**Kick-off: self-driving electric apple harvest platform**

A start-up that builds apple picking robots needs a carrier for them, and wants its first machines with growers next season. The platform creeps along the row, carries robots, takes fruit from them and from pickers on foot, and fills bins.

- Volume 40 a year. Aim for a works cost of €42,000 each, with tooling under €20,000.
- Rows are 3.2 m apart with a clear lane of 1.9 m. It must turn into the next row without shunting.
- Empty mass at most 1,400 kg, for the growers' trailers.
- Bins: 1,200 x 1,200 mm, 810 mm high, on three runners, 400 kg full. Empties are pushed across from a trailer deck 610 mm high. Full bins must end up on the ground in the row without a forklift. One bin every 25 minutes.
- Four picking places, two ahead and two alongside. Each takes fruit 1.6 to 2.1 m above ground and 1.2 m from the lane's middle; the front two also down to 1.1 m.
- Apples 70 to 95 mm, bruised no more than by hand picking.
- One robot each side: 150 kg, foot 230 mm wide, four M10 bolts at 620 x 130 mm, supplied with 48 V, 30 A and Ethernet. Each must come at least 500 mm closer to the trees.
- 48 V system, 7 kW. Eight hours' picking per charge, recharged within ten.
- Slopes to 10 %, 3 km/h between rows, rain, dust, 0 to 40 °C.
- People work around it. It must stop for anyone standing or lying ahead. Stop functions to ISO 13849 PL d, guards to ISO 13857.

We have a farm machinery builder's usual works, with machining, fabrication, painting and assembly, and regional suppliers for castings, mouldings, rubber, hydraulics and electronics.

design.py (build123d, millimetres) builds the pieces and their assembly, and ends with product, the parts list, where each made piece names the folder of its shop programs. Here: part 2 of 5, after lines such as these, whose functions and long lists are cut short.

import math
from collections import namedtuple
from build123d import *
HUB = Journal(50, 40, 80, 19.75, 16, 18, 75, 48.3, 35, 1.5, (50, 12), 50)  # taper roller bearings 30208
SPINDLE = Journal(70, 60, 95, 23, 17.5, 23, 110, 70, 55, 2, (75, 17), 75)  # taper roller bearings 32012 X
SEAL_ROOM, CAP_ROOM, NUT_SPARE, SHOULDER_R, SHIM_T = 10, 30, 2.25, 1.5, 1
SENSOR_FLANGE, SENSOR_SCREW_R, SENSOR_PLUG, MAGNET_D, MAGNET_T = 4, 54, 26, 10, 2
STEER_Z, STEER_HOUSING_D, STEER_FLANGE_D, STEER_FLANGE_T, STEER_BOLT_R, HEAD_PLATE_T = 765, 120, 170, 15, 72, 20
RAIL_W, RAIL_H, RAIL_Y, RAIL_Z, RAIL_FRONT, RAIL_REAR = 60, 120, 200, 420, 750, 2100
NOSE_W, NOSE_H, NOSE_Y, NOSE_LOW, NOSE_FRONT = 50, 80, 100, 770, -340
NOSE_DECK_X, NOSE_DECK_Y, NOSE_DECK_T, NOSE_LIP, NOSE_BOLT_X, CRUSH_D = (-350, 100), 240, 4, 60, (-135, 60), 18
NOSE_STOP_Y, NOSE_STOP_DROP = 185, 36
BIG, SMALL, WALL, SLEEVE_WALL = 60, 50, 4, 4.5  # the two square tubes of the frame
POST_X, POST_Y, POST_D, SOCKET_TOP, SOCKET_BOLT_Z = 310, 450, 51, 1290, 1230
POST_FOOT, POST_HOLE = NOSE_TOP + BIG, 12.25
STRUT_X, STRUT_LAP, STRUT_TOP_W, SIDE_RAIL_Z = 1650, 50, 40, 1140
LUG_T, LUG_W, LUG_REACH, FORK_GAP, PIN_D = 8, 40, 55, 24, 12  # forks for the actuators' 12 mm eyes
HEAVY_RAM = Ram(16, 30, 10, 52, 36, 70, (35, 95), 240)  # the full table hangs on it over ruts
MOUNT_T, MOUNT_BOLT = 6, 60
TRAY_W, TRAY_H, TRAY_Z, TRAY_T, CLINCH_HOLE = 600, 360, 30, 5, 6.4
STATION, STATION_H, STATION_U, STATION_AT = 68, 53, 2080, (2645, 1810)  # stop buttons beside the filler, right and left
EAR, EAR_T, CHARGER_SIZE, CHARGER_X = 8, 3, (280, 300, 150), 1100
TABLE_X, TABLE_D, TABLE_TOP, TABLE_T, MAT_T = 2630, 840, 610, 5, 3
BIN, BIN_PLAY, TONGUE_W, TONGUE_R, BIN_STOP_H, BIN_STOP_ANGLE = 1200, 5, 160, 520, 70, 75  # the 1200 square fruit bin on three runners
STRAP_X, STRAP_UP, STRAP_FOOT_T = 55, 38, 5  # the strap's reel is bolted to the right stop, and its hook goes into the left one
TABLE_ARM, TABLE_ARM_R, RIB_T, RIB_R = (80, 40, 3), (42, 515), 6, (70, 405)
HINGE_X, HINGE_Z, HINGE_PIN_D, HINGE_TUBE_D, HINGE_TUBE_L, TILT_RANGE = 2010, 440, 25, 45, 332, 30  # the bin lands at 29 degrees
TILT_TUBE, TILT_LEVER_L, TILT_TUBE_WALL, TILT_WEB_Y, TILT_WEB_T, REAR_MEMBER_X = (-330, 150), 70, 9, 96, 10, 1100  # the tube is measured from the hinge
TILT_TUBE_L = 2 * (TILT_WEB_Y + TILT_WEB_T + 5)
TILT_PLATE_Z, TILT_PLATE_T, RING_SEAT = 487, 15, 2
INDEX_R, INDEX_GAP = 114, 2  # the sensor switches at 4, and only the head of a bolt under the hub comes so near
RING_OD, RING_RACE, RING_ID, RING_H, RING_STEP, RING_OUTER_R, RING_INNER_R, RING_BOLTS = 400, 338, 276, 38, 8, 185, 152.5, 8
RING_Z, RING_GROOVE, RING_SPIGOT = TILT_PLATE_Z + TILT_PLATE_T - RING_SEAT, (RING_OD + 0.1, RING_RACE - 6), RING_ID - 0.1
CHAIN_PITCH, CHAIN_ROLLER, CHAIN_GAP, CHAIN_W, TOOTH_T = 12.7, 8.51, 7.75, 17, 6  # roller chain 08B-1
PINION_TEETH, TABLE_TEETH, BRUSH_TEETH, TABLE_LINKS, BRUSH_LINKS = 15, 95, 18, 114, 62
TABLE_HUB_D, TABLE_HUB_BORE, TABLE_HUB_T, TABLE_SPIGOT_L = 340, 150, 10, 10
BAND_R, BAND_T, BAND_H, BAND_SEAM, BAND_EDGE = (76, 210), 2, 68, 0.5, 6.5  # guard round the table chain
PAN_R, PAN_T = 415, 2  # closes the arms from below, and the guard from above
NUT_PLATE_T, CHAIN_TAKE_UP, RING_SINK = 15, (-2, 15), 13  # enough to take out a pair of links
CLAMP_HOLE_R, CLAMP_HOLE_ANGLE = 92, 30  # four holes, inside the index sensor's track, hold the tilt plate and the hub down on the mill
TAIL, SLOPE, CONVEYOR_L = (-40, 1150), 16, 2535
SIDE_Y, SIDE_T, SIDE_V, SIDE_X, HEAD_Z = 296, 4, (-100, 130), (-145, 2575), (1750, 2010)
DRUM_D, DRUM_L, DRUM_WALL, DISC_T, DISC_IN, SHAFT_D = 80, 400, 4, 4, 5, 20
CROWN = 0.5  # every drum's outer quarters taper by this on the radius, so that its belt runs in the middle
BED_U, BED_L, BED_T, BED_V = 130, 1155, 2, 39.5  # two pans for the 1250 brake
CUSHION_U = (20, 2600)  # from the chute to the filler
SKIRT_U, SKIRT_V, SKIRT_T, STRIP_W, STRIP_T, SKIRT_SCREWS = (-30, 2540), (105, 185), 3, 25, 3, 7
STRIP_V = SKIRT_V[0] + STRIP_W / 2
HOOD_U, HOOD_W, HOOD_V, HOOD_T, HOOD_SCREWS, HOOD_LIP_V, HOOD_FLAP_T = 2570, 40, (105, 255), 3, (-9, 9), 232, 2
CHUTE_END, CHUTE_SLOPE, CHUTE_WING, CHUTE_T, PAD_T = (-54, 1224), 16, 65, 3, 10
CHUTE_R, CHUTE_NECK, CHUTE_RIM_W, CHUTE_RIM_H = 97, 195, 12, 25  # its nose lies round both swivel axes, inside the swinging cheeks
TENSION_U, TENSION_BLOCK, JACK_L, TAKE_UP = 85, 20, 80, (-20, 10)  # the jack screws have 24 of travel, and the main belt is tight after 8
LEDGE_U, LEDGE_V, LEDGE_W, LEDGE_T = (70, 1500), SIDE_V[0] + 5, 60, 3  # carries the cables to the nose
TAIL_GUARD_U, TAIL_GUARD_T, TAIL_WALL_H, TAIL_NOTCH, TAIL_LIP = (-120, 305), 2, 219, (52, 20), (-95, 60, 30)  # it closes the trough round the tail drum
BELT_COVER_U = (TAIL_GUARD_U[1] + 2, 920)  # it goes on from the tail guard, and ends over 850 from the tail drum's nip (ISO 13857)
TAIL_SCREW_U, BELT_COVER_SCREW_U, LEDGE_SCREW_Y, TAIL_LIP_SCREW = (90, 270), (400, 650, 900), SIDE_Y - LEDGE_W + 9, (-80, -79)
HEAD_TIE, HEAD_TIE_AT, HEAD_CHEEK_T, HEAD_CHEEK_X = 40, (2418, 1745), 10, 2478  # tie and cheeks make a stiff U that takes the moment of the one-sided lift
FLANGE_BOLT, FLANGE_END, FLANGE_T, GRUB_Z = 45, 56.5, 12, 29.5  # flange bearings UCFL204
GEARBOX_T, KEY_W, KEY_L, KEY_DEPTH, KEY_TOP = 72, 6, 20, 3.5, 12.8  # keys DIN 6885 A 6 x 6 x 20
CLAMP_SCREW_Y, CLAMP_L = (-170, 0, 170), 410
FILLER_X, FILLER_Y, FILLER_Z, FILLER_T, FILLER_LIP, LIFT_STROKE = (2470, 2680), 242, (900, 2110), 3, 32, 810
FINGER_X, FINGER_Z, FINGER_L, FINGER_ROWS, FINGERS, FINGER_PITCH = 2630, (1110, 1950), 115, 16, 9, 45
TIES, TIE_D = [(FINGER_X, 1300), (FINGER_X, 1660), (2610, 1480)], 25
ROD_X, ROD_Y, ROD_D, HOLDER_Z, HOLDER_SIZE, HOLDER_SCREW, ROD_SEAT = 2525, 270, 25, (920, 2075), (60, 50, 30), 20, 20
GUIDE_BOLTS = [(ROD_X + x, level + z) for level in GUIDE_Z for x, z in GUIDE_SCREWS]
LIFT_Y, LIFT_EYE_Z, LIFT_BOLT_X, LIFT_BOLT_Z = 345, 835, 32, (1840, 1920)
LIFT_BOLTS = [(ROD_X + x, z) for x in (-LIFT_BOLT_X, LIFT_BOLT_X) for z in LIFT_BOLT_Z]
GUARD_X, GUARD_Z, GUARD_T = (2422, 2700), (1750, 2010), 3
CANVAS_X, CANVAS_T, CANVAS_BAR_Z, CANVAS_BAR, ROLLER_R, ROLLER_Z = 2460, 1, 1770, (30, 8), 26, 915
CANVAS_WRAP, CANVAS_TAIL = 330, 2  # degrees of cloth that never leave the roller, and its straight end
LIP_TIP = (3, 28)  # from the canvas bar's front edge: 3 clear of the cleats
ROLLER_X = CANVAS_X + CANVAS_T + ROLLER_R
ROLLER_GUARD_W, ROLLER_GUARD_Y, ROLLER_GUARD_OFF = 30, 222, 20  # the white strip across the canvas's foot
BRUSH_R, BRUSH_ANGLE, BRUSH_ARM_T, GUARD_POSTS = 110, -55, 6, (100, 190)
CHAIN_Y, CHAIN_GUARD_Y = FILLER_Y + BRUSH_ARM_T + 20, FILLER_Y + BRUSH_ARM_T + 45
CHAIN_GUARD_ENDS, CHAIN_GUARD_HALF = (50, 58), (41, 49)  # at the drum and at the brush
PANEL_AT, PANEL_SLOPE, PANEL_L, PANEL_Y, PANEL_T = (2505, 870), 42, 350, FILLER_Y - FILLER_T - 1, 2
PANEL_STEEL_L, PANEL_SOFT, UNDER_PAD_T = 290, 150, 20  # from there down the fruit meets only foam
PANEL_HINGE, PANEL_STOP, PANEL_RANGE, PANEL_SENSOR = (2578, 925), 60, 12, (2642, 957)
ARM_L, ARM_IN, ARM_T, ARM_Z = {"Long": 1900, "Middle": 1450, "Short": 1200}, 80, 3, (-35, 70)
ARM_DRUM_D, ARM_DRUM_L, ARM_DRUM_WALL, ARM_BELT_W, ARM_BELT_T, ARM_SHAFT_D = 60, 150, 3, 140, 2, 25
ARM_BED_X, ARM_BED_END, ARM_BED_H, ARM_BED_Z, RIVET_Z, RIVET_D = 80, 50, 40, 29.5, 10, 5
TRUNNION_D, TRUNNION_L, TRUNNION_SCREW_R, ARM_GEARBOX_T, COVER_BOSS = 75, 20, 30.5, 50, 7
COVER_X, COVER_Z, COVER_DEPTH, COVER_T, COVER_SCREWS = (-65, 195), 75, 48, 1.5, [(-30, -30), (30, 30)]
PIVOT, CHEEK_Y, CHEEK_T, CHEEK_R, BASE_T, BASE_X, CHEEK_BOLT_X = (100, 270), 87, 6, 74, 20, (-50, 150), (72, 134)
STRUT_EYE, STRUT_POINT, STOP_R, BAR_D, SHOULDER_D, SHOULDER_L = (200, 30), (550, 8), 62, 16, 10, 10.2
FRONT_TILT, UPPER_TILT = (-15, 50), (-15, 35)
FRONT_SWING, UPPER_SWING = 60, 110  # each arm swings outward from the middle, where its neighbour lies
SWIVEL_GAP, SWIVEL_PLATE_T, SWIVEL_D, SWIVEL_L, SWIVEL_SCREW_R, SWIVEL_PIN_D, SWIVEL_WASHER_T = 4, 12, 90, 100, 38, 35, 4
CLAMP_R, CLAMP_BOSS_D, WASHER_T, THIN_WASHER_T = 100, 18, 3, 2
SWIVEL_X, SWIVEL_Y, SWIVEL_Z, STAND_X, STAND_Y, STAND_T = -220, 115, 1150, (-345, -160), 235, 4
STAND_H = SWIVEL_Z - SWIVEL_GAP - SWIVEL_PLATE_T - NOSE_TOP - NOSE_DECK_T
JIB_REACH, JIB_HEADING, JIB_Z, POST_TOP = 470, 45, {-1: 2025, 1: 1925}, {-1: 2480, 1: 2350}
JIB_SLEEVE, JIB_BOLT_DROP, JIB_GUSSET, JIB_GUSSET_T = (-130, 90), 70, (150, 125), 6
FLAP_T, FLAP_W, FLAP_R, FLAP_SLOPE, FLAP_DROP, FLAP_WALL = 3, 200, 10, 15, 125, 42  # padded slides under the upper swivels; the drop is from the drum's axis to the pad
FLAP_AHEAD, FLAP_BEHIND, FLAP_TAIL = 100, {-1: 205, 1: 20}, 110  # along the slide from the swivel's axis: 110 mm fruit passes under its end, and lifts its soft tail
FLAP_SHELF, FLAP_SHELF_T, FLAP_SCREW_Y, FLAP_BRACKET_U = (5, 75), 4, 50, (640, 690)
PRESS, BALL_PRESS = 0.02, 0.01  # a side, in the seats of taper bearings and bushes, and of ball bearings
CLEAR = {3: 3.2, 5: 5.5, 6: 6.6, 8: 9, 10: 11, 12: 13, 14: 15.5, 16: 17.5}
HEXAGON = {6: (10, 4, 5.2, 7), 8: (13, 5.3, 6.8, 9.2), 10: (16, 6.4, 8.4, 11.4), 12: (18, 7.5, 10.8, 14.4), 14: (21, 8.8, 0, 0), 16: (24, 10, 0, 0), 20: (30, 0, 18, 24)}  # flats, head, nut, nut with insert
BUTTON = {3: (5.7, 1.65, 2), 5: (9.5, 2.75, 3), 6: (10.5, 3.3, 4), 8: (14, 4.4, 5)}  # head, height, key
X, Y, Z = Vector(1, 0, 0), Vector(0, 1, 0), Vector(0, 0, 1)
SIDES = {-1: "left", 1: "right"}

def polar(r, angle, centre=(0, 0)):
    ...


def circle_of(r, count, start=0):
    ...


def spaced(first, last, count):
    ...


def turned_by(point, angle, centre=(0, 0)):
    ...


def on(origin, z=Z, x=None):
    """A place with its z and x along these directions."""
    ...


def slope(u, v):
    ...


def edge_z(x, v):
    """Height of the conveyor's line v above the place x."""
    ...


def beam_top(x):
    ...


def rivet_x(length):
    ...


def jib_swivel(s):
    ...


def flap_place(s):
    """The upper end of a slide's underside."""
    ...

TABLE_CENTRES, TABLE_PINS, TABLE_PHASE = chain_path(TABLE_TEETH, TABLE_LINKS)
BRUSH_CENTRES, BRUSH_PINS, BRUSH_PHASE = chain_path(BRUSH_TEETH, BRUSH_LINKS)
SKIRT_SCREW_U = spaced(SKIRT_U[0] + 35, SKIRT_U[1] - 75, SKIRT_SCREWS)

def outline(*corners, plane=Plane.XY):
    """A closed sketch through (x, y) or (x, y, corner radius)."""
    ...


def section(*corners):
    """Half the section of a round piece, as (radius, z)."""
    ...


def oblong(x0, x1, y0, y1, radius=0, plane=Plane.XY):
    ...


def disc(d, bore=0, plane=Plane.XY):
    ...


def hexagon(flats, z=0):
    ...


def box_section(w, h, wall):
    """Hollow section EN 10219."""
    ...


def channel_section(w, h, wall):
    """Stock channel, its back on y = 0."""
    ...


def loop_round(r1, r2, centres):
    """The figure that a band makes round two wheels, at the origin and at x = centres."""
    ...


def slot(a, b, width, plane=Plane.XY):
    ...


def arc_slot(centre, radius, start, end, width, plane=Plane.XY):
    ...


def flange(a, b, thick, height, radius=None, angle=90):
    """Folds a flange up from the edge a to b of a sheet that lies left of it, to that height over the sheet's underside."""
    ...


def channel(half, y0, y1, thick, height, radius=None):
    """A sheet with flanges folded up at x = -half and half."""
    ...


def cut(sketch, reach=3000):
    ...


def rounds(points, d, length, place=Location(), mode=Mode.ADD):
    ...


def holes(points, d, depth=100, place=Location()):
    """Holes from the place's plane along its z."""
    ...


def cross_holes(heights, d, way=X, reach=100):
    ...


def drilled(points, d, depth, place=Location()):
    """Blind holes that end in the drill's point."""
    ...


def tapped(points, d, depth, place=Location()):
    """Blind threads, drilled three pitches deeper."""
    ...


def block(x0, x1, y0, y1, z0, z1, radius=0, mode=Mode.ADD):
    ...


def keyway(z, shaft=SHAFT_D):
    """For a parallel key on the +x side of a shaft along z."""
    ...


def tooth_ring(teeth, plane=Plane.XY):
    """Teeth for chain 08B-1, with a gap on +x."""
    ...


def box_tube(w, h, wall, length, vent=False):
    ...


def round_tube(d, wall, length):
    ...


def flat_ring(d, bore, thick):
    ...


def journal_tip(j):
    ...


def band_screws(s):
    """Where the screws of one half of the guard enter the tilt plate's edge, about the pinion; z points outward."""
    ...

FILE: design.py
def make_nut_plate():
    with BuildPart() as plate:
        extrude(slot((-30, 0), (30, 0), 60), NUT_PLATE_T)
        cut(disc(30))
        holes([(s * FLANGE_BOLT, 0) for s in SIDES], 10)
    return plate.part


def make_tilt_web():
    """Drawn about the hinge. It carries the plate behind it, and reaches forward under the turning bin to the actuator."""
    (x, z), top, end, low = TILT_TUBE, TILT_PLATE_Z - HINGE_Z, TABLE_X - HINGE_X + 160, -HINGE_TUBE_D
    with BuildPart() as web:
        extrude(outline((x - 50, z - 18, 30), (-10, low, 45), (420, low, 200), (end, top - 25, 10), (end, top), (190, top, 60), (0, 105, 200), (x + 90, z - 10, 100), (x - 20, z + 62, 30)), TILT_WEB_T)
        holes([(0, 0), TILT_TUBE], HINGE_TUBE_D + 0.4)
    return web.part


def make_tilt_tube():
    return round_tube(HINGE_TUBE_D, TILT_TUBE_WALL, TILT_TUBE_L)


def make_tilt_lever():
    """Drawn about the actuator's pin; it wraps round the tube."""
    with BuildPart() as lever:
        extrude(loop_round(HEAVY_RAM.boss / 2, HINGE_TUBE_D / 2 + 15, TILT_LEVER_L), HEAVY_RAM.lug, dir=Z)
        holes([(TILT_LEVER_L, 0)], HINGE_TUBE_D + 0.4)
        holes([(0, 0)], HEAVY_RAM.pin + 0.2)
    return lever.part


def make_hinge_tube():
    r, end = HINGE_TUBE_D / 2, HINGE_TUBE_L / 2
    half = [(r, end), (16.5, end), (16 - PRESS, end - 0.5), (16 - PRESS, end - 22), (13.5, end - 22)]  # seats for bushes 25 x 32
    with BuildPart() as tube:
        revolve(section(*half, *[(x, -z) for x, z in half[::-1]]), Axis.Z)
    return tube.part


def make_hinge_pin():
    end = RAIL_Y + RAIL_W / 2
    with BuildPart() as pin:
        rounds([(0, 0)], HINGE_PIN_D - 0.05, 2 * end, Pos(0, 0, -end))  # ground from bright bar
        for s in SIDES:
            tapped([(0, 0)], 12, 22, on((0, 0, s * end), -s * Z))
    return pin.part


def make_table_guard():
    """One half of a rolled band round the chain, drawn about the pinion and the middle of its height; turned over, it is the other half."""
    r1, r2 = BAND_R
    with BuildPart() as guard:
        extrude(loop_round(r1 + BAND_T, r2 + BAND_T, TABLE_CENTRES), BAND_H / 2, both=True)
        cut(loop_round(r1, r2, TABLE_CENTRES))
        cut(outline((0, 0), polar(2 * r1, 180 + 3 * BAND_SEAM), (-2 * r1, 2 * r2), (TABLE_CENTRES + 2 * r2, 2 * r2), polar(2 * r2, -BAND_SEAM, (TABLE_CENTRES, 0)), (TABLE_CENTRES, 0)))
        for screw in band_screws(-1):
            holes([(k * (BAND_H / 2 - BAND_EDGE), 0) for k in SIDES], CLEAR[5], 3 * BAND_T, screw * Pos(0, 0, -BAND_T))
    return guard.part


BIN_STOP_R, BIN_STOP_BEND = BIN / 2 + BIN_PLAY - 6, 8  # where the fold begins, and its radius


def strap_place(s):
    """On the outside of a side stop, from the table top's underside: z points outward, and x to the rear."""
    y, z = polar(STRAP_UP, BIN_STOP_ANGLE, polar(BIN_STOP_BEND + TABLE_T, BIN_STOP_ANGLE - 90, (BIN_STOP_R, BIN_STOP_BEND + TABLE_T)))
    out, up = polar(1, BIN_STOP_ANGLE - 90)
    return on((STRAP_X, s * y, z), (0, s * out, up), X)


def table_sheet(inset, thick):
    """A disc with a tongue under each side of the bin; the short one points to the rear."""
    half, reach = TONGUE_W / 2 - inset, BIN_STOP_R - inset
    extrude(disc(TABLE_D - 2 * inset), thick)
    extrude(outline((-reach, -half), (TONGUE_R - inset, -half, 30), (TONGUE_R - inset, half, 30), (-reach, half)), thick)
    extrude(oblong(-half, half, -reach, reach), thick)
    holes(circle_of(RING_INNER_R, RING_BOLTS, 22.5), 32)  # for the socket spanner


def make_table_top():
    """Three tongues are folded up as stops that centre the bin; it leaves over the fourth."""
    with BuildPart() as top:
        table_sheet(0, TABLE_T)
        for angle in (90, 180, 270):
            flange(*[turned_by((BIN_STOP_R, k * TONGUE_W / 2), angle) for k in SIDES], TABLE_T, BIN_STOP_H, BIN_STOP_BEND, BIN_STOP_ANGLE)
        for s in SIDES:
            holes([(0, 0)], CLEAR[10], 3 * TABLE_T, strap_place(s) * Pos(0, 0, -2 * TABLE_T))
    return top.part


def make_table_mat():
    """The bin stays on it when the table starts and stops."""
    with BuildPart() as mat:
        table_sheet(3, MAT_T)
    return mat.part


def make_table_arm():
    """Its tip is mitred to lie level over the ground when the table is tipped; +y is up."""
    (w, h, wall), length = TABLE_ARM, TABLE_ARM_R[1] - TABLE_ARM_R[0]
    with BuildPart() as arm:
        extrude(box_section(w, h, wall), length)
        cut(outline((h / 2, length), (-h / 2, length), (-h / 2, length - h / math.tan(math.radians(TILT_RANGE))), plane=Plane.YZ))
    return arm.part


def make_table_rib():
    with BuildPart() as rib:
        block(-RIB_T / 2, RIB_T / 2, 0, TABLE_ARM[1], *RIB_R)
    return rib.part


def make_table_hub():
    """Its face and the spigot that centres sprocket and slewing ring are milled after welding."""
    with BuildPart() as hub:
        extrude(disc(TABLE_HUB_D, TABLE_HUB_BORE), TABLE_HUB_T)
        extrude(disc(RING_SPIGOT, TABLE_HUB_BORE), -TABLE_SPIGOT_L)
        under = Pos(0, 0, -TABLE_SPIGOT_L)
        holes(circle_of(RING_INNER_R, RING_BOLTS, 22.5), CLEAR[10])
        holes(circle_of(CLAMP_HOLE_R, 4, CLAMP_HOLE_ANGLE), CLEAR[8], place=under)
        holes([(INDEX_R, 0)], 12, place=under)  # the index sensor sees this bolt when the open side is at the rear
    return hub.part


def make_table_pan():
    return flat_ring(2 * PAN_R, TABLE_HUB_D + 1, PAN_T)


def make_table_sprocket():
    with BuildPart() as sprocket:
        extrude(tooth_ring(TABLE_TEETH, Plane.XY.rotated((0, 0, TABLE_PHASE[1]))), TOOTH_T)
        cut(disc(RING_ID + 0.2))
        holes(circle_of(RING_INNER_R, RING_BOLTS, 22.5), CLEAR[10])
    return sprocket.part


# ---------------------------------------------------------------- main conveyor
def conveyor_side(driven):
    front, rear = SIDE_X
    level = [TAIL[0] + (z - edge_z(TAIL[0], v)) / math.tan(math.radians(SLOPE)) for z, v in zip(HEAD_Z, SIDE_V)]
    with BuildPart() as side:
        extrude(outline((front, edge_z(front, SIDE_V[0]), 12), (level[0], HEAD_Z[0], 30), (rear, HEAD_Z[0], 8), (rear, HEAD_Z[1], 8), (level[1], HEAD_Z[1], 30), (front, edge_z(front, SIDE_V[1]), 12)), SIDE_T)
        for s in SIDES:  # the tail bearings slide to tension the belt
            cut(slot(*[slope(s * FLANGE_BOLT + u, 0) for u in TAKE_UP], CLEAR[10]))
        (x, z), half = HEAD_TIE_AT, HEAD_TIE / 2 + 0.3
        cut(oblong(x - half, x + half, z - half, z + HEAD_TIE / 2, 6))  # the tie's seat
        holes([slope(CONVEYOR_L + s * FLANGE_BOLT, 0) for s in SIDES], CLEAR[10])
        holes([(x, beam_top(x) + MOUNT_BOLT) for x in (POST_X, STRUT_X)], CLEAR[12])
        holes(GUIDE_BOLTS, CLEAR[8])
        holes([slope(u, STRIP_V) for u in SKIRT_SCREW_U + [HOOD_U + u for u in HOOD_SCREWS]], CLINCH_HOLE)
        holes([slope(u, STRIP_V) for u in FLAP_BRACKET_U] + [slope(*TAIL_LIP_SCREW)], CLEAR[5])
        if driven:  # the head shaft drops in here
            cut(slot(slope(CONVEYOR_L, 0), slope(CONVEYOR_L, 2 * SIDE_V[1]), SHAFT_D + 6))
            holes(LIFT_BOLTS, CLEAR[8])
            holes([slope(STATION_U + s * (STATION / 2 + EAR), 0) for s in SIDES], CLINCH_HOLE)
    return side.part


def make_left_side():
    return conveyor_side(False)


def make_right_side():
    return conveyor_side(True)


def make_head_tie():
    return box_tube(HEAD_TIE, HEAD_TIE, WALL, 2 * (SIDE_Y + SIDE_T), vent=True)


def make_head_cheek():
    """It backs the guide blocks, and reaches forward under the gear motor to the tie."""
    (x, z), half, rear, (low, top) = HEAD_TIE_AT, HEAD_TIE / 2 + 6, SIDE_X[1], HEAD_Z
    with BuildPart() as cheek:
        extrude(outline((x - half, z - half, 8), (HEAD_CHEEK_X + 20, z - half, 40), (rear, low, 8), (rear, top, 8), (HEAD_CHEEK_X, top, 8), (HEAD_CHEEK_X, z + half + 22, 25), (x - half, z + half - 2, 8)), HEAD_CHEEK_T)
        holes(GUIDE_BOLTS + LIFT_BOLTS, CLEAR[8])
    return cheek.part


def make_belt_pan():
    with BuildPart() as pan:
        channel(SIDE_Y, 0, BED_L, BED_T, 30)
    return pan.part


def make_cable_ledge():
    with BuildPart() as ledge:
        block(*LEDGE_U, -LEDGE_W / 2, LEDGE_W / 2, 0, LEDGE_T)
        holes([(u, SIDE_Y - LEDGE_W / 2 - LEDGE_SCREW_Y) for u in TAIL_SCREW_U + BELT_COVER_SCREW_U], 5)
    return ledge.part


def make_tail_guard():
    """A floor under the ledges, and a wall that stands plumb ahead of the drum, up to the chute; the cables leave by its corners."""
    (front, rear), (first, last, lip), (wide, high), t = TAIL_GUARD_U, TAIL_LIP, TAIL_NOTCH, TAIL_GUARD_T
    half, lean = SIDE_Y - 2 * t, 90 + SLOPE
    x, z = polar(2 * t, 270 - lean, (front, 2 * t))
    wall = Plane((x, 0, z), x_dir=Y, z_dir=Vector(math.cos(math.radians(SLOPE)), 0, -math.sin(math.radians(SLOPE))))
    with BuildPart() as guard:
        extrude(oblong(front, rear, -half, half), t)
        flange((front, SIDE_Y - wide), (front, wide - SIDE_Y), t, TAIL_WALL_H, angle=lean)
        extrude(oblong(2 - SIDE_Y, SIDE_Y - 2, high, TAIL_WALL_H - 2 * t, 3, wall), t)
        flange((first, -half), (last, -half), t, lip)
        flange((last, half), (first, half), t, lip)
        holes([(TAIL_LIP_SCREW[0], TAIL_LIP_SCREW[1] - LEDGE_V + t)], CLINCH_HOLE, 2 * SIDE_Y, on((0, SIDE_Y, 0), -Y))
        holes([(u, s * LEDGE_SCREW_Y) for u in TAIL_SCREW_U for s in SIDES], CLEAR[5], t)
        for y in spaced(-180, 180, 5):  # water and grit run out, but no finger goes in
            cut(slot((front + 18, y - 30), (front + 18, y + 30), 6), t)
    return guard.part


def make_belt_cover():
    with BuildPart() as cover:
        extrude(oblong(*BELT_COVER_U, 4 - SIDE_Y, SIDE_Y - 4, 4), COVER_T)
        holes([(u, s * LEDGE_SCREW_Y) for u in BELT_COVER_SCREW_U for s in SIDES], CLEAR[5])
    return cover.part


def make_side_cushion():
    width, height = SIDE_Y - DRUM_L / 2 - 5, SKIRT_V[0] - BED_V
    with BuildPart() as cushion:
        extrude(outline((0, 0), (width, 0), (width, 10), (width + 10 - height, height), (0, height)), CUSHION_U[1] - CUSHION_U[0])
    return cushion.part


def make_skirt():
    (u0, u1), (low, top) = SKIRT_U, SKIRT_V
    with BuildPart() as skirt:
        extrude(outline((u0, low), (u1, low), (u1, HOOD_V[1] - 12, 10), (u1 - 130, HOOD_V[1] - 12, 60), (u1 - 260, top, 60), (u0, top, 20)), SKIRT_T)
        holes([(u, STRIP_V) for u in (*SKIRT_SCREW_U, *FLAP_BRACKET_U)], CLEAR[5])
    return skirt.part


def make_skirt_strip():
    with BuildPart() as strip:
        block(*SKIRT_U, -STRIP_W / 2, STRIP_W / 2, 0, STRIP_T)
        holes([(u, 0) for u in (*SKIRT_SCREW_U, *FLAP_BRACKET_U)], CLEAR[5])
    return strip.part


def chute_outline(inset=0, side=SIDE_Y):
    """About the middle of its lower end. Each lobe of the nose lies under an arm's drum, however the arm is swung."""
    axis, r = (SWIVEL_X - CHUTE_END[0]) / math.cos(math.radians(CHUTE_SLOPE)), CHUTE_R - inset
    half = [(axis - CHUTE_R / 2 + inset, SWIVEL_Y), (axis, CHUTE_NECK - inset), (-CHUTE_WING - 30 + inset, CHUTE_NECK - inset), (inset - CHUTE_WING, side), (0, side)]
    with BuildSketch(mode=Mode.PRIVATE) as sketch:
        add(outline(*[(x, -y) for x, y in half], *half[::-1]))
        with Locations(*[(axis, s * SWIVEL_Y) for s in SIDES]):
            Circle(r)
    return sketch.sketch


def make_chute():
    with BuildPart() as chute:
        extrude(chute_outline(), CHUTE_T)
    return chute.part


def make_chute_pad():
    with BuildPart() as pad:
        extrude(chute_outline(side=SIDE_Y - 2), PAD_T)
    return pad.part


def make_chute_rim():
    with BuildPart() as rim:
        extrude(chute_outline(side=SIDE_Y - 2), CHUTE_RIM_H)
        cut(chute_outline(CHUTE_RIM_W, SIDE_Y - 2 - CHUTE_RIM_W))
        cut(oblong(-6, 0, -SIDE_Y, SIDE_Y))  # it ends at the side cushions
    return rim.part


def make_tension_block():
    with BuildPart() as tension:
        block(-TENSION_BLOCK / 2, TENSION_BLOCK / 2, -15, 15, 0, TENSION_BLOCK)
        holes([(0, 0)], 8)
    return tension.part


def make_canvas_bar():
    with BuildPart() as bar:
        block(-SIDE_Y, SIDE_Y, -CANVAS_BAR[0] / 2, CANVAS_BAR[0] / 2, 0, CANVAS_BAR[1])
        holes([(y, 0) for y in CLAMP_SCREW_Y], 5)
    return bar.part


def make_transfer_lip():
    """It covers the canvas bar and reaches up to the cleats; its back is too steep for fruit to lie on."""
    (x, y), length = LIP_TIP, CLAMP_L
    with BuildPart() as lip:
        extrude(outline((0, 0), (CANVAS_BAR[1] + 7, 0), (x + 2, y), (x, y), (0, y - 4)), length / 2, both=True)
    return lip.part


def make_clamp_strip():
    with BuildPart() as strip:
        block(-CLAMP_L / 2, CLAMP_L / 2, -STRIP_W / 2, STRIP_W / 2, 0, STRIP_T)
        holes([(y, 0) for y in CLAMP_SCREW_Y], CLEAR[5])
    return strip.part


def make_hood():
    """Drawn upside down."""
    half, lip = SIDE_Y + SIDE_T + HOOD_T, CLAMP_L / 2 + 10
    with BuildPart() as hood:
        channel(half, -HOOD_W / 2, HOOD_W / 2, HOOD_T, HOOD_V[1] - HOOD_V[0], 4)
        flange((lip, HOOD_W / 2), (-lip, HOOD_W / 2), HOOD_T, 38, 4)
        holes([(u, HOOD_V[1] - STRIP_V) for u in HOOD_SCREWS], CLEAR[5], 4 * half, on((-2 * half, 0, 0), X))
        holes([(y, HOOD_V[1] - HOOD_LIP_V) for y in CLAMP_SCREW_Y], CLINCH_HOLE, HOOD_W, on((0, HOOD_W, 0), -Y))
    return hood.part


def make_hood_flap():
    with BuildPart() as flap:
        extrude(oblong(-CLAMP_L / 2, CLAMP_L / 2, -140, STRIP_W / 2, 8), HOOD_FLAP_T)
        holes([(y, 0) for y in CLAMP_SCREW_Y], CLEAR[5])
    return flap.part


def make_head_guard():
    """Drawn from outside the right-hand way round: y runs downward."""
    (front, rear), (low, top) = GUARD_X, GUARD_Z
    edge = rear - 2 * GUARD_T - 1
    with BuildPart() as guard:
        extrude(outline((front, -top, 12), (edge, -top), (edge, -low), (front, -low, 12)), GUARD_T)
        flange((edge, -top), (edge, -low), GUARD_T, 40, 4)
        holes([(x, -z) for x, z in GUIDE_BOLTS], CLEAR[8], GUARD_T)
        x, z = slope(CONVEYOR_L + FLANGE_BOLT, 0)
        holes([(x, -z)], 24, GUARD_T)
        holes([(STATION_AT[0], -STATION_AT[1] + s * (STATION / 2 + EAR)) for s in SIDES], CLINCH_HOLE, GUARD_T)
    return guard.part


def crown(d, length):
    """Half the outside of a drum, from its middle quarters to its end."""
    return [(d / 2, length / 4), (d / 2 - CROWN, length / 2)]


def crowned_tube(d, wall, length):
    half = [*crown(d, length), (d / 2 - wall, length / 2)]
    with BuildPart() as tube:
        revolve(section(*half, *[(r, -z) for r, z in half[::-1]]), Axis.Z)
    return tube.part


def make_drum_tube():
    return crowned_tube(DRUM_D, DRUM_WALL, DRUM_L)


def make_drum_disc():
    return flat_ring(DRUM_D - 2 * DRUM_WALL - 0.4, SHAFT_D + 0.3, DISC_T)


def drum_shaft(start, end, key=None):
    """Ground from bright bar, drawn about the middle of its drum."""
    r = SHAFT_D / 2 - 0.02
    with BuildPart() as shaft:
        revolve(section((0, -start), (r - 1, -start), (r, 1 - start), (r, end - 1), (r - 1, end), (0, end)), Axis.Z)
        if key:
            keyway(key)
    return shaft.part


HEAD_KEY, TOP_KEY, CHAIN_KEY = SIDE_Y + SIDE_T + GEARBOX_T / 2, FILLER_Y + GEARBOX_T / 2, CHAIN_Y + 9


def make_tail_shaft():
    return drum_shaft(SIDE_Y - 3, SIDE_Y - 3)


def make_head_shaft():
    return drum_shaft(SIDE_Y - 3, SIDE_Y + SIDE_T + GEARBOX_T, HEAD_KEY)


# ---------------------------------------------------------------- bin filler
def make_top_shaft():
    return drum_shaft(FILLER_Y - 6, FILLER_Y + GEARBOX_T, TOP_KEY)


def make_chain_shaft():
    return drum_shaft(FILLER_Y - 6, CHAIN_GUARD_Y - 2, CHAIN_KEY)


def filler_side(s):
    """Drawn from outside, about the middle of its width; y is the height, downward on the left side."""
    middle = sum(FILLER_X) / 2

    def at(points):
        return [(x - middle, s * z) for x, z in points]

    with BuildPart() as side:
        channel(middle - FILLER_X[0], *sorted(s * z for z in FILLER_Z), FILLER_T, FILLER_LIP)
        holes(at([(FINGER_X, FINGER_Z[1] + k * FLANGE_BOLT) for k in SIDES] + TIES), CLEAR[10], FILLER_T)
        holes(at([(ROD_X + k * HOLDER_SCREW, z) for k in SIDES for z in HOLDER_Z] + [(ROLLER_X, ROLLER_Z)]), CLEAR[8], FILLER_T)
        holes(at([PANEL_HINGE, (PANEL_HINGE[0] + PANEL_STOP, PANEL_HINGE[1])]), 8.1, FILLER_T)
        for z, width in [(FINGER_Z[0] + k * FLANGE_BOLT, CLEAR[10]) for k in SIDES] + [(FINGER_Z[0], SHAFT_D + 6)] * (s > 0):
            cut(slot(*at([(FINGER_X, z - 8), (FINGER_X, z + 8)]), width), FILLER_T)  # the lower drum slides to tension the belt
        holes([(0, 0)], 6, FILLER_T, on((FILLER_X[0] - middle, s * ROLLER_Z, FILLER_Y - ROLLER_GUARD_Y), X))
        if s > 0:
            holes(at([(FINGER_X, FINGER_Z[1])]), SHAFT_D + 6, FILLER_T)
            holes(at([PANEL_SENSOR]), 12, FILLER_T)
    return side.part


def make_left_filler_side():
    return filler_side(-1)


def make_right_filler_side():
    return filler_side(1)


def make_filler_tie():
    end = FILLER_Y - FILLER_T
    with BuildPart() as tie:
        rounds([(0, 0)], TIE_D, 2 * end, Pos(0, 0, -end))
        for s in SIDES:
            tapped([(0, 0)], 10, 21, on((0, 0, s * end), -s * Z))
    return tie.part


def make_rod_holder():
    """Drawn about the rod, which enters from +z; it is screwed on at -y."""
    (w, depth, h), back = HOLDER_SIZE, FILLER_Y - ROD_Y
    with BuildPart() as holder:
        block(-w / 2, w / 2, back, back + depth, -h / 2, h / 2)
        drilled([(0, 0)], ROD_D, ROD_SEAT, on((0, 0, h / 2), -Z))
        tapped([(s * HOLDER_SCREW, 0) for s in SIDES], 8, 16, on((0, back, 0), Y))
    return holder.part

def make_lift_fork():
    top = HOLDER_Z[0] - HOLDER_SIZE[2] / 2
    with BuildPart() as fork:
        extrude(outline((FILLER_Y + 5, top), (FILLER_Y + 5, top - 45, 20), (LIFT_Y - 30, LIFT_EYE_Z - 20, 20), (LIFT_Y + 20, LIFT_EYE_Z - 20, 15), (LIFT_Y + 20, LIFT_EYE_Z + 20, 15), (LIFT_Y - 35, LIFT_EYE_Z + 25, 15), (FILLER_Y + 42, top)), LUG_T)
        holes([(LIFT_Y, LIFT_EYE_Z)], PIN_D + 0.2)
    return fork.part


def make_brush_arm():
    """Drawn about the lower drum; it also closes the chain guard from behind."""
    def along(u, v=0):
        return turned_by((u, v), BRUSH_ANGLE)

    start, end, (near, far) = -CHAIN_GUARD_ENDS[0], BRUSH_CENTRES + CHAIN_GUARD_ENDS[1], CHAIN_GUARD_HALF
    with BuildPart() as arm:
        extrude(outline((-32, 66, 10), (*along(start, -near), 3), (-32, -66, 10), (*along(70, -near - 4), 20), (*along(end, -far), 3), (*along(end, far), 3), (*along(0, near + 2), 10), (22, 72, 10)), BRUSH_ARM_T)
        holes([(0, 0), along(BRUSH_CENTRES)], SHAFT_D + 6)
        holes([(0, s * FLANGE_BOLT) for s in SIDES] + [along(BRUSH_CENTRES + s * FLANGE_BOLT) for s in SIDES], CLEAR[10])
        holes([along(u) for u in GUARD_POSTS], 6)
    return arm.part


def pan(x0, x1, halves, thick, depth):
    """A cover with a flange on each side; halves: half its width at x0 and at x1."""
    a, b, (near, far) = x0 + 2 * thick, x1 - 2 * thick, [half - 2 * thick for half in halves]
    corners = [Vector(a, -near), Vector(b, -far), Vector(b, far), Vector(a, near)]
    extrude(outline(*[(c.X, c.Y) for c in corners]), thick)
    for start, end in zip(corners, corners[1:] + corners[:1]):
        relief = (end - start).normalized() * 0.5
        flange(start + relief, end - relief, thick, depth)


def make_chain_guard():
    with BuildPart() as guard:
        pan(-CHAIN_GUARD_ENDS[0], BRUSH_CENTRES + CHAIN_GUARD_ENDS[1], CHAIN_GUARD_HALF, COVER_T, CHAIN_GUARD_Y + COVER_T - FILLER_Y - BRUSH_ARM_T - 0.5)
        holes([(u, 0) for u in GUARD_POSTS], CLEAR[6], COVER_T)
    return guard.part


def panel_point(point):
    """A place of the machine, as distance down the panel and height over its underside."""
    return turned_by((point[0] - PANEL_AT[0], point[1] - PANEL_AT[1]), PANEL_SLOPE)


def make_level_panel():
    """Drawn with y down its slope."""
    cheek, (hx, hz), root = Plane.YZ.offset(-PANEL_Y - 5), PANEL_HINGE, 12
    ear = [(*panel_point(p), r) for p, r in (((hx - 18, hz - 32), 8), ((hx - 18, hz + 36), 10), ((hx + 78, hz + 22), 10), ((hx + 82, hz - 45), 30))]
    with BuildPart() as panel:
        channel(PANEL_Y, 0, PANEL_STEEL_L, PANEL_T, root)
        for x in (-PANEL_Y, PANEL_Y - PANEL_T):
            extrude(outline((0, root), *ear, (PANEL_STEEL_L, 60, 15), (PANEL_STEEL_L, root), plane=Plane.YZ.offset(x)), PANEL_T, dir=X)
        holes([panel_point(PANEL_HINGE)], SHOULDER_D + 0.2, 2 * PANEL_Y + 10, cheek.location)
        cut(arc_slot(panel_point(PANEL_HINGE), PANEL_STOP, PANEL_SLOPE - PANEL_RANGE, PANEL_SLOPE, SHOULDER_D + 0.2, cheek))
    return panel.part


def make_panel_pad():
    with BuildPart() as pad:
        extrude(oblong(8 - PANEL_Y, PANEL_Y - 8, 0, PANEL_L, 10), PAD_T)
    return pad.part


def make_under_pad():
    with BuildPart() as pad:
        extrude(oblong(-PANEL_Y, PANEL_Y, PANEL_SOFT, PANEL_L, 10), UNDER_PAD_T)
    return pad.part


def make_ear_pad():
    """Drawn with x down the panel's slope; the fruit of the turning bin meets it from the side."""
    with BuildPart() as pad:
        extrude(outline((PANEL_SOFT, -UNDER_PAD_T, 10), (PANEL_L, -UNDER_PAD_T, 10), (PANEL_L, 25, 20), (PANEL_STEEL_L, 68, 20), (PANEL_SOFT, 92, 10)), PAD_T)
    return pad.part


def make_canvas():
    half, low = CLAMP_L / 2, ROLLER_Z - CANVAS_BAR_Z
    with BuildPart() as canvas:
        extrude(oblong(-half, half, low, STRIP_W / 2), CANVAS_T)
        flange((-half, low), (half, low), CANVAS_T, ROLLER_R + CANVAS_T + CANVAS_TAIL, ROLLER_R, CANVAS_WRAP)
        holes([(y, 0) for y in CLAMP_SCREW_Y], CLEAR[5])
    return canvas.part


def make_roller_guard():
    with BuildPart() as guard:
        block(-FILLER_Y, FILLER_Y, -ROLLER_GUARD_W / 2, ROLLER_GUARD_W / 2, 0, STRIP_T)
        holes([(s * ROLLER_GUARD_Y, 0) for s in SIDES], CLEAR[6])
    return guard.part


# ---------------------------------------------------------------- arm stand, posts and swivels
def make_nose_deck():
    """Drawn upside down."""
    (front, rear), t = NOSE_DECK_X, NOSE_DECK_T
    x, y = front + 2 * t + 1, NOSE_DECK_Y - 2 * t - 1
    with BuildPart() as deck:
        extrude(oblong(x, rear, -y, y), t)
        for a, b in (((x + 1, -y), (rear, -y)), ((rear, y), (x + 1, y)), ((x, y - 1), (x, 1 - y))):
            flange(a, b, t, NOSE_LIP, t + 1)
        cut(disc(STEER_HOUSING_D + 6), t)
        holes([(bx, s * NOSE_Y) for bx in NOSE_BOLT_X for s in SIDES], CLEAR[10], t)
        holes([(s * NOSE_STOP_Y, NOSE_STOP_DROP) for s in SIDES], 22.3, t, on((front, 0, 0), X))
    return deck.part


def make_stand_wall():
    with BuildPart() as wall:
        channel(STAND_Y - 5, 0, STAND_H, STAND_T, 170, STAND_T + 1)
        cut(outline((20, 175), (STAND_H - 90, 70, 40), (STAND_H + 5, 70), (STAND_H + 5, 175), plane=Plane.YZ))
    return wall.part


def make_stand_web():
    with BuildPart() as web:
        extrude(outline((STAND_X[0] + 20, 0), (STAND_X[1] - STAND_T, 0), (STAND_X[1] - STAND_T, STAND_H), (STAND_X[0] + 10, STAND_H), (STAND_X[0] + 10, STAND_H - 20), (STAND_X[0] + 50, STAND_H / 2, 80), (STAND_X[0] + 20, 20)), 6)
    return web.part


def swivel_seat(centre, ahead, swing):
    """Holes for a swivel, and the slot whose ends stop its clamp boss."""
    holes([centre], 48)
    holes([polar(SWIVEL_SCREW_R, 45 + 90 * k, centre) for k in range(4)], CLEAR[6])
    cut(arc_slot(centre, CLAMP_R, ahead, ahead + swing, CLAMP_BOSS_D + 0.6))


def make_stand_top():
    with BuildPart() as top:
        half = [(STAND_X[1], STAND_Y, 8), (STAND_X[0] + 60, STAND_Y, 40), (STAND_X[0], STAND_Y - 70, 40)]
        extrude(outline(*half, *[(x, -y, r) for x, y, r in half[::-1]]), SWIVEL_PLATE_T)
        for s in SIDES:
            swivel_seat((SWIVEL_X, s * SWIVEL_Y), 180, -s * FRONT_SWING)
    return top.part


def make_jib_plate():
    """Drawn about the swivel of the right arm; turned over, it serves the left."""
    reach, back = JIB_REACH - BIG / 2, 180 - JIB_HEADING
    rim = [(*polar(135, -18), 20), *[(*polar(150, angle), 60) for angle in (20, 58, 96)]]
    with BuildPart() as plate:
        extrude(outline(*rim, turned_by((reach, -BIG / 2), back), turned_by((reach, BIG / 2), back), (*polar(85, back + 100), 40), (*polar(85, -70), 30)), SWIVEL_PLATE_T)
        swivel_seat((0, 0), 0, UPPER_SWING)
    return plate.part


def make_jib_tube():
    return box_tube(40, SMALL, 3, JIB_REACH - BIG / 2 - SWIVEL_D / 2 - 15)


def make_jib_gusset():
    length, depth = JIB_GUSSET
    with BuildPart() as gusset:
        extrude(outline((0, 0), (0, -depth), (length - 40, -depth, 40), (length, -depth / 2, 40), (length, 0)), JIB_GUSSET_T)
    return gusset.part


def make_jib_sleeve():
    with BuildPart() as sleeve:
        extrude(box_section(BIG, BIG, WALL), JIB_SLEEVE[1] - JIB_SLEEVE[0])
        cross_holes([-JIB_SLEEVE[0] - JIB_BOLT_DROP], POST_HOLE, Y)
    return sleeve.part


def post(s):
    with BuildPart() as tube:
        extrude(disc(POST_D, POST_D - 2 * WALL), POST_TOP[s] - POST_FOOT)
        cross_holes([SOCKET_BOLT_Z - POST_FOOT], POST_HOLE, Y)
        cross_holes([JIB_Z[s] - JIB_BOLT_DROP - POST_FOOT], POST_HOLE, Vector(polar(1, 90 - s * JIB_HEADING)))
    return tube.part


def make_left_post():
    return post(-1)


def make_right_post():
    return post(1)


def make_swivel_housing():
    r, seat, deep, middle = SWIVEL_D / 2, 31 - BALL_PRESS, 14, 28  # two bearings 6007
    with BuildPart() as housing:
        revolve(section((r, 0), (r, SWIVEL_L - 2), (r - 2, SWIVEL_L), (seat + 0.5, SWIVEL_L), (seat, SWIVEL_L - 0.5), (seat, SWIVEL_L - deep), (middle, SWIVEL_L - deep), (middle, deep), (seat, deep), (seat, 0.5), (seat + 0.5, 0)), Axis.Z)
        tapped(circle_of(SWIVEL_SCREW_R, 4, 45), 6, 16)
    return housing.part


def make_swivel_pin():
    """The nut draws its washer against the pin's shoulder, not through the balls."""
    r, collar = SWIVEL_PIN_D / 2 + 0.005, SWIVEL_GAP + SWIVEL_PLATE_T  # seats k5
    step = collar + SWIVEL_L
    with BuildPart() as pin:
        revolve(section((0, -BASE_T - 5), (r - 1, -BASE_T - 5), (r, -BASE_T - 4), (r, 0), (21, 0), (21, collar), (r, collar), (r, step - 1), (r - 1, step),
                        (8.2, step), (8.2, step + 4), (10, step + 4), (10, step + 29), (8, step + 31), (0, step + 31)), Axis.Z)
    return pin.part


def make_swivel_washer():
    return flat_ring(43, 20.5, SWIVEL_WASHER_T)


def make_yoke_base():
    rear, front = BASE_X
    half = [(rear, 50, 8), (20, 50, 20), (55, CHEEK_Y), (front, CHEEK_Y)]
    with BuildPart() as base:
        extrude(outline(*half, *[(c[0], -c[1], *c[2:]) for c in half[::-1]]), BASE_T)
        cut(disc(SWIVEL_PIN_D + 0.3))
        holes([(CLAMP_R, 0)], CLAMP_BOSS_D + 0.25)
        for s in SIDES:
            tapped([(x, 0) for x in CHEEK_BOLT_X], 10, 18, on((0, s * CHEEK_Y, BASE_T / 2), -s * Y))
    return base.part


CLAMP_BOSS_L = BASE_T + SWIVEL_GAP + SWIVEL_PLATE_T - 2


def make_clamp_boss():
    """It takes the clamp lever's stud, and the knocks at the ends of the slot."""
    return flat_ring(CLAMP_BOSS_D, 10, CLAMP_BOSS_L)


def make_friction_pad():
    return flat_ring(44, CLAMP_BOSS_D + 1, SWIVEL_GAP)


def yoke_cheek(low, high):
    """The ends of the notch in its rim stop the arm."""
    (px, pz), (ex, ez), beside = PIVOT, STRUT_EYE, BAR_D / 2 + 0.2
    with BuildPart() as cheek:
        extrude(outline((55, -2, 5), (ex + 16, -2, 15), (ex + 16, ez + 16, 15), (px + 45, ez + 50, 40), (px + 45, pz), (55, pz)), CHEEK_T)
        rounds([PIVOT], 2 * CHEEK_R, CHEEK_T)
        holes([PIVOT], TRUNNION_D + 5)
        cut(arc_slot(PIVOT, STOP_R, low, high, 2 * beside))
        cut(outline(turned_by((STOP_R, -beside), low, PIVOT), turned_by((2 * CHEEK_R, -beside), low, PIVOT), turned_by((2 * CHEEK_R, beside), high, PIVOT), turned_by((STOP_R, beside), high, PIVOT), polar(STOP_R + 2, (low + high) / 2, PIVOT)))
        holes([(x, BASE_T / 2) for x in CHEEK_BOLT_X], CLEAR[10])
        holes([STRUT_EYE], 8)
    return cheek.part


def make_standing_cheek():
    return yoke_cheek(*FRONT_TILT)


def make_hanging_cheek():
    return yoke_cheek(-UPPER_TILT[1], -UPPER_TILT[0])


def make_tilt_bush():
    bore, outside, collar = TRUNNION_D / 2 + 0.12, TRUNNION_D / 2 + 2.38, CHEEK_Y - ARM_IN - ARM_T - 0.25
    with BuildPart() as bush:
        revolve(section((bore + 0.5, -collar), (45, -collar), (45, 0), (outside, 0), (outside, CHEEK_T - 0.5), (outside - 0.5, CHEEK_T), (bore, CHEEK_T), (bore, 0.5 - collar)), Axis.Z)
    return bush.part


FLAP_SCREWS = [(sum(FLAP_SHELF) / 2, s * FLAP_SCREW_Y) for s in SIDES]


def transfer_flap(s):
    """A slide under an upper arm's swivel, where the fruit leaves the drum at any swing; it runs the way the main belt does. Drawn with y down its slope."""
    length, low = FLAP_AHEAD + FLAP_BEHIND[s], FLAP_R + FLAP_T + 2
    with BuildPart() as flap:
        channel(FLAP_W / 2, 0, length, FLAP_T, FLAP_T + PAD_T + FLAP_WALL, FLAP_R)
        cut(outline((0, low), (FLAP_AHEAD / 2, low), (FLAP_AHEAD - 10, FLAP_T + PAD_T + FLAP_WALL), (0, FLAP_DROP), plane=Plane.YZ))  # the arm swings over its walls
        holes([(y, x) for x, y in FLAP_SCREWS], CLEAR[5], FLAP_T)
    return flap.part


def make_left_flap():
    return transfer_flap(-1)


def make_right_flap():
    return transfer_flap(1)


def flap_pad(s):
    half = FLAP_W / 2 - FLAP_T - FLAP_R
    with BuildPart() as pad:
        extrude(oblong(0, FLAP_AHEAD + FLAP_BEHIND[s] + FLAP_TAIL, -half, half, 15), PAD_T)
        holes(FLAP_SCREWS, 12)
    return pad.part


def make_left_flap_pad():
    return flap_pad(-1)


def make_right_flap_pad():
    return flap_pad(1)


def bracket_place(s):
    """On the inside of the trough, level with the slide's underside: z points inward, and x along the slide."""
    return flap_place(s) * on((0, s * SIDE_Y - jib_swivel(s)[1], 0), -s * Y, X)


def flap_bracket(s):
    """A leg that is screwed to the trough's side, and a shelf folded in under the slide."""
    def foot(u, v):
        x, z = slope(u, v)
        point = Plane(bracket_place(s)).to_local_coords(Vector(x, 0, z))
        return point.X, point.Y

    (first, last), t, middle = FLAP_BRACKET_U, FLAP_SHELF_T, SIDE_Y - abs(jib_swivel(s)[1])
    fold = [(x, -s * (2 * t + 1)) for x in FLAP_SHELF]
    corners = [fold[1], fold[0], (FLAP_SHELF[0], -s * 16), (*foot(first - 12, SKIRT_V[0] + 3), 5), (*foot(last + 12, SKIRT_V[0] + 3), 5), (FLAP_SHELF[1], -s * 16)]
    with BuildPart() as bracket:
        extrude(outline(*corners[::s]), t)
        flange(*fold[::-s], t, middle + FLAP_SCREW_Y + 15, t + 1)
        holes([foot(u, STRIP_V) for u in FLAP_BRACKET_U], 5, t)
        for x, y in FLAP_SCREWS:
            holes([(0, 0)], 5, t, on((x, 0, middle + y), -s * Y))
    return bracket.part


def make_left_flap_bracket():
    return flap_bracket(-1)


def make_right_flap_bracket():
    return flap_bracket(1)


# ---------------------------------------------------------------- conveyor arms
def arm_side(length):
    low, top = ARM_Z
    with BuildPart() as side:
        extrude(outline((-55, -50, 40), (90, -50, 30), (150, low, 30), (length + 60, low, 30), (length + 60, top, 50), (-55, top, 45)), ARM_T)
        cut(disc(36))
        holes(circle_of(TRUNNION_SCREW_R, 3), CLEAR[5])
        holes([(STOP_R, 0)], BAR_D)
        holes([STRUT_POINT], BAR_D + 0.25)
        holes([(x, RIVET_Z) for x in rivet_x(length)], RIVET_D + 0.1)
        cut(slot((length - 12, 0), (length + 12, 0), 8.4))  # the idler slides to tension the belt
    return side.part


def make_long_arm_side():
    return arm_side(ARM_L["Long"])


def make_middle_arm_side():
    return arm_side(ARM_L["Middle"])


def make_short_arm_side():
    return arm_side(ARM_L["Short"])


def arm_bed(length):
    x = ARM_IN
    across = on((-2 * x, 0, -ARM_BED_X), X)
    with BuildPart() as bed:
        extrude(channel_section(2 * x, ARM_BED_H, ARM_T), length - ARM_BED_X - ARM_BED_END)
        holes([(ARM_BED_Z - RIVET_Z, u) for u in rivet_x(length)], RIVET_D + 0.1, 4 * x, across)
        holes([(ARM_BED_Z - STRUT_POINT[1], STRUT_POINT[0])], BAR_D + 0.25, 4 * x, across)
    return bed.part


def make_long_arm_bed():
    return arm_bed(ARM_L["Long"])


def make_middle_arm_bed():
    return arm_bed(ARM_L["Middle"])


def make_short_arm_bed():
    return arm_bed(ARM_L["Short"])


def make_trunnion():
    r, seat = TRUNNION_D / 2, 23.5 - BALL_PRESS  # bearing 6204
    with BuildPart() as trunnion:
        revolve(section((seat + 0.5, 0), (r, 0), (r, TRUNNION_L - 1), (r - 1, TRUNNION_L), (20, TRUNNION_L), (20, 14), (seat, 14), (seat, 0.5)), Axis.Z)
        holes(circle_of(TRUNNION_SCREW_R, 6), 5)
    return trunnion.part


ARM_OUT = ARM_IN + ARM_T
ARM_KEY = ARM_OUT + TRUNNION_L + ARM_GEARBOX_T / 2


def make_stop_bar():
    """It lies between the arm's sides, and its ends run in the notches of both cheeks."""
    r, end = BAR_D / 2 - 0.1, CHEEK_Y + CHEEK_T
    half = [(0, end), (r - 0.5, end), (r, end - 0.5), (r, ARM_IN), (10, ARM_IN)]
    with BuildPart() as bar:
        revolve(section(*half, *[(x, -z) for x, z in half[::-1]]), Axis.Z)
    return bar.part


STRUT_AXLE_END = CHEEK_Y + CHEEK_T - THIN_WASHER_T


def make_strut_axle():
    """Bright bar through both sides and the bed; it carries the gas spring's eye on its end."""
    with BuildPart() as axle:
        rounds([(0, 0)], BAR_D, ARM_OUT + STRUT_AXLE_END, Pos(0, 0, -ARM_OUT))
        tapped([(0, 0)], 8, 17, on((0, 0, STRUT_AXLE_END), -Z))
        tapped([(0, 0)], 8, 17, Pos(0, 0, -ARM_OUT))
    return axle.part


def make_strut_spacer():
    return flat_ring(22, BAR_D + 0.3, STRUT_AXLE_END - ARM_OUT)


def make_arm_shaft():
    r, seat, slip, short, end = ARM_SHAFT_D / 2, SHAFT_D / 2 + 0.005, SHAFT_D / 2 - 0.015, ARM_OUT + 16, ARM_OUT + TRUNNION_L + ARM_GEARBOX_T  # seats k5
    with BuildPart() as shaft:
        revolve(section((0, -short), (seat - 1, -short), (seat, 1 - short), (seat, -ARM_OUT), (r, -ARM_OUT), (r, ARM_OUT), (seat, ARM_OUT), (seat, short), (slip, short + 1), (slip, end - 1), (slip - 1, end), (0, end)), Axis.Z)
        keyway(ARM_KEY)
    return shaft.part


def make_arm_drum_tube():
    return crowned_tube(ARM_DRUM_D, ARM_DRUM_WALL, ARM_DRUM_L)


def make_arm_drum_disc():
    return flat_ring(ARM_DRUM_D - 2 * ARM_DRUM_WALL - 0.4, ARM_SHAFT_D + 0.3, 3)


IDLER_SEAT = ARM_DRUM_L / 2 - 11  # two bearings 6202


def make_idler_roller():
    end = ARM_DRUM_L / 2
    half = [*crown(ARM_DRUM_D, ARM_DRUM_L), (18, end), (17.5 - BALL_PRESS, end - 0.5), (17.5 - BALL_PRESS, IDLER_SEAT), (15, IDLER_SEAT)]
    with BuildPart() as roller:
        revolve(section(*half, *[(r, -z) for r, z in half[::-1]]), Axis.Z)
    return roller.part


def make_idler_axle():
    half = [(0, ARM_IN), (7, ARM_IN), (7.5, ARM_IN - 0.5), (7.5, IDLER_SEAT), (10, IDLER_SEAT)]
    with BuildPart() as axle:
        revolve(section(*half, *[(r, -z) for r, z in half[::-1]]), Axis.Z)
        for s in SIDES:
            tapped([(0, 0)], 8, 16, on((0, 0, s * ARM_IN), -s * Z))
    return axle.part


def make_motor_cover():
    with BuildPart() as cover:
        pan(*COVER_X, (COVER_Z, COVER_Z), COVER_T, COVER_DEPTH)
        holes([(x, -y) for x, y in COVER_SCREWS], CLEAR[5], COVER_T)
    return cover.part


# ---------------------------------------------------------------- standard parts
def shank(d, length, top=0):
    revolve(section((0, top), (d / 2, top), (d / 2, 0.6 - length), (d / 2 - 0.6, -length), (0, -length)), Axis.Z)


def hex_bolt(d, length):
    with BuildPart() as bolt:
        extrude(hexagon(HEXAGON[d][0]), HEXAGON[d][1])
        shank(d, length)
    return bolt.part


def button_screw(d, length):
    head, height, key = BUTTON[d]
    with BuildPart() as screw:
        revolve(section((0, 0), (head / 2, 0), (head / 2, 0.2 * height), (0.4 * head, 0.65 * height), (0.22 * head, height), (0, height)), Axis.Z)
        shank(d, length)
        extrude(hexagon(key, 0.4 * height), height, mode=Mode.SUBTRACT)
    return screw.part


def cap_screw(d, length):
    with BuildPart() as screw:
        extrude(disc({5: 8.5, 10: 16}[d]), d)
        shank(d, length)
        extrude(hexagon(0.8 * d, d / 2), d, mode=Mode.SUBTRACT)
    return screw.part


def set_screw(d, length):
    with BuildPart() as screw:
        shank(d, length)
        extrude(hexagon(d / 2, -2), 2, mode=Mode.SUBTRACT)
    return screw.part


def nyloc_nut(d):
    flats, _, metal, height = HEXAGON[d]
    with BuildPart() as nut:
        extrude(hexagon(flats), metal)
        extrude(disc(0.92 * flats), height)
        cut(disc(d))
    return nut.part


def shoulder_screw(d, length):
    """ISO 7379; z = 0 where the shoulder seats."""
    head, height, key, thread_d, thread_l = {10: (16, 7, 5, 8, 13), 12: (18, 9, 6, 10, 16), 16: (24, 11, 8, 12, 18)}[d]
    with BuildPart() as screw:
        revolve(section((0, 0), (d / 2 - 0.01, 0), (d / 2 - 0.01, length), (head / 2, length), (head / 2, length + height), (0, length + height)), Axis.Z)
        shank(thread_d, thread_l)
        extrude(hexagon(key, length + height - 4), 4, mode=Mode.SUBTRACT)
    return screw.part


def standoff(d, length, flats):
    with BuildPart() as spacer:
        extrude(hexagon(flats), length)
        shank(d, 6)
        holes([(0, 0)], d, 8, on((0, 0, length), -Z))
    return spacer.part


def make_rivet():
    grip, r = 2 * ARM_T, RIVET_D / 2
    with BuildPart() as rivet:
        with BuildSketch(Plane.XZ):
            with BuildLine():
                ThreePointArc((0, 3), (2.7, 2.2), (4.4, 0))
                Polyline((4.4, 0), (r, 0), (r, -grip), (4.4, -grip))
                ThreePointArc((4.4, -grip), (2.7, -grip - 2.2), (0, -grip - 3))
                Line((0, -grip - 3), (0, 3))
            make_face()
        revolve(axis=Axis.Z)
    return rivet.part


def make_key():
    with BuildPart() as key:
        extrude(slot((KEY_W / 2 - KEY_L / 2, 0), (KEY_L / 2 - KEY_W / 2, 0), KEY_W), KEY_W)
    return key.part


BALL_BEARINGS = {"6202": (15, 21.4, 35, 11), "6204": (20, 28.6, 47, 14), "6007": (35, 43.8, 62, 14)}  # bore, inner ring, outside, width


def ball_ring(size, inner):
    bore, race, outside, width = BALL_BEARINGS[size]
    with BuildPart() as ring:
        if inner:
            revolve(section((bore / 2, 0, 0.6), (race / 2, 0), (race / 2, width), (bore / 2, width, 0.6)), Axis.Z)
        else:  # its seals lie a little deep
            r, lip, rim = race / 2 + 0.05, outside / 2 - 3, outside / 2
            revolve(section((r, 0.3), (lip, 0.3), (lip, 0), (rim, 0, 0.6), (rim, width, 0.6), (lip, width), (lip, width - 0.3), (r, width - 0.3)), Axis.Z)
    return ring.part


def taper_cup(j):
    r = j.outside / 2
    with BuildPart() as cup:
        revolve(section((r - 7.6, 0), (r, 0, 1.5), (r, j.cup), (r - 3.6, j.cup)), Axis.Z)
    return cup.part


def taper_cone(j):
    """With its rollers and cage as one ring."""
    r, rim, front = j.bore / 2, j.outside / 2, j.width - j.cone
    with BuildPart() as cone:
        revolve(section((r, front), (rim - 7.65 + 4 * front / j.cup, front), (rim - 3.65, j.cup), (r + 7.5, j.cup + 1.5), (r + 7.5, j.width), (r, j.width, 1.5)), Axis.Z)
    return cone.part


def shaft_seal(j):
    r, rim = j.shaft / 2, j.outside / 2
    with BuildPart() as seal:
        revolve(section((r + 1, 0), (rim, 0), (rim, 8), (rim - 2, 8), (rim - 2, 2), (r + 3, 2), (r + 3, 7), (r, 6), (r, 5)), Axis.Z)
    return seal.part


def slotted_nut(j):
    """With a nylon ring in its collar."""
    r, height = j.nut[0] / 2, j.nut[1]
    with BuildPart() as nut:
        revolve(section((j.thread / 2, 0), (r - 3, 0), (r, 1.5), (r, height - 3), (r - 3, height - 3), (r - 3, height, 1.5), (j.thread / 2, height)), Axis.Z)
        with PolarLocations(r, 4):
            Box(4, 5, 30, mode=Mode.SUBTRACT)
    return nut.part


def make_hub_cap():
    """Its springy skirt is sold 0.3 oversize, and is drawn as driven in."""
    r = HUB.outside / 2 + PRESS
    with BuildPart() as cap:
        revolve(section((r, -8), (r, 0), (r + 2, 0), (r + 2, 2), (r - 6, 4), (r - 12, 16, 5), (0, 16), (0, 14), (r - 14, 14), (r - 7, 2), (r - 2, 0), (r - 2, -8)), Axis.Z)
    return cap.part


def make_steering_sensor():
    """It closes the bearing housing, 2 mm over the magnet on the spindle."""
    r, rim, roof = SPINDLE.outside / 2 - 0.1, STEER_HOUSING_D / 2, journal_tip(SPINDLE) - SPINDLE.span - CAP_ROOM + MAGNET_T + 2
    with BuildPart() as sensor:
        revolve(section((r, -8), (r, 0), (rim, 0), (rim, SENSOR_FLANGE), (r - 1, SENSOR_FLANGE), (r - 1, roof + 3), (22, roof + 5), (22, SENSOR_PLUG + 8, 3), (0, SENSOR_PLUG + 8), (0, roof), (r - 4, roof), (r - 4, -8)), Axis.Z)
        rounds([(0, 0)], 12, 32, on((0, 0, SENSOR_PLUG), X))
        holes(circle_of(SENSOR_SCREW_R, 3, 60), CLEAR[5], SENSOR_FLANGE)
    return sensor.part


def make_magnet():
    with BuildPart() as magnet:
        extrude(disc(MAGNET_D), MAGNET_T)
    return magnet.part
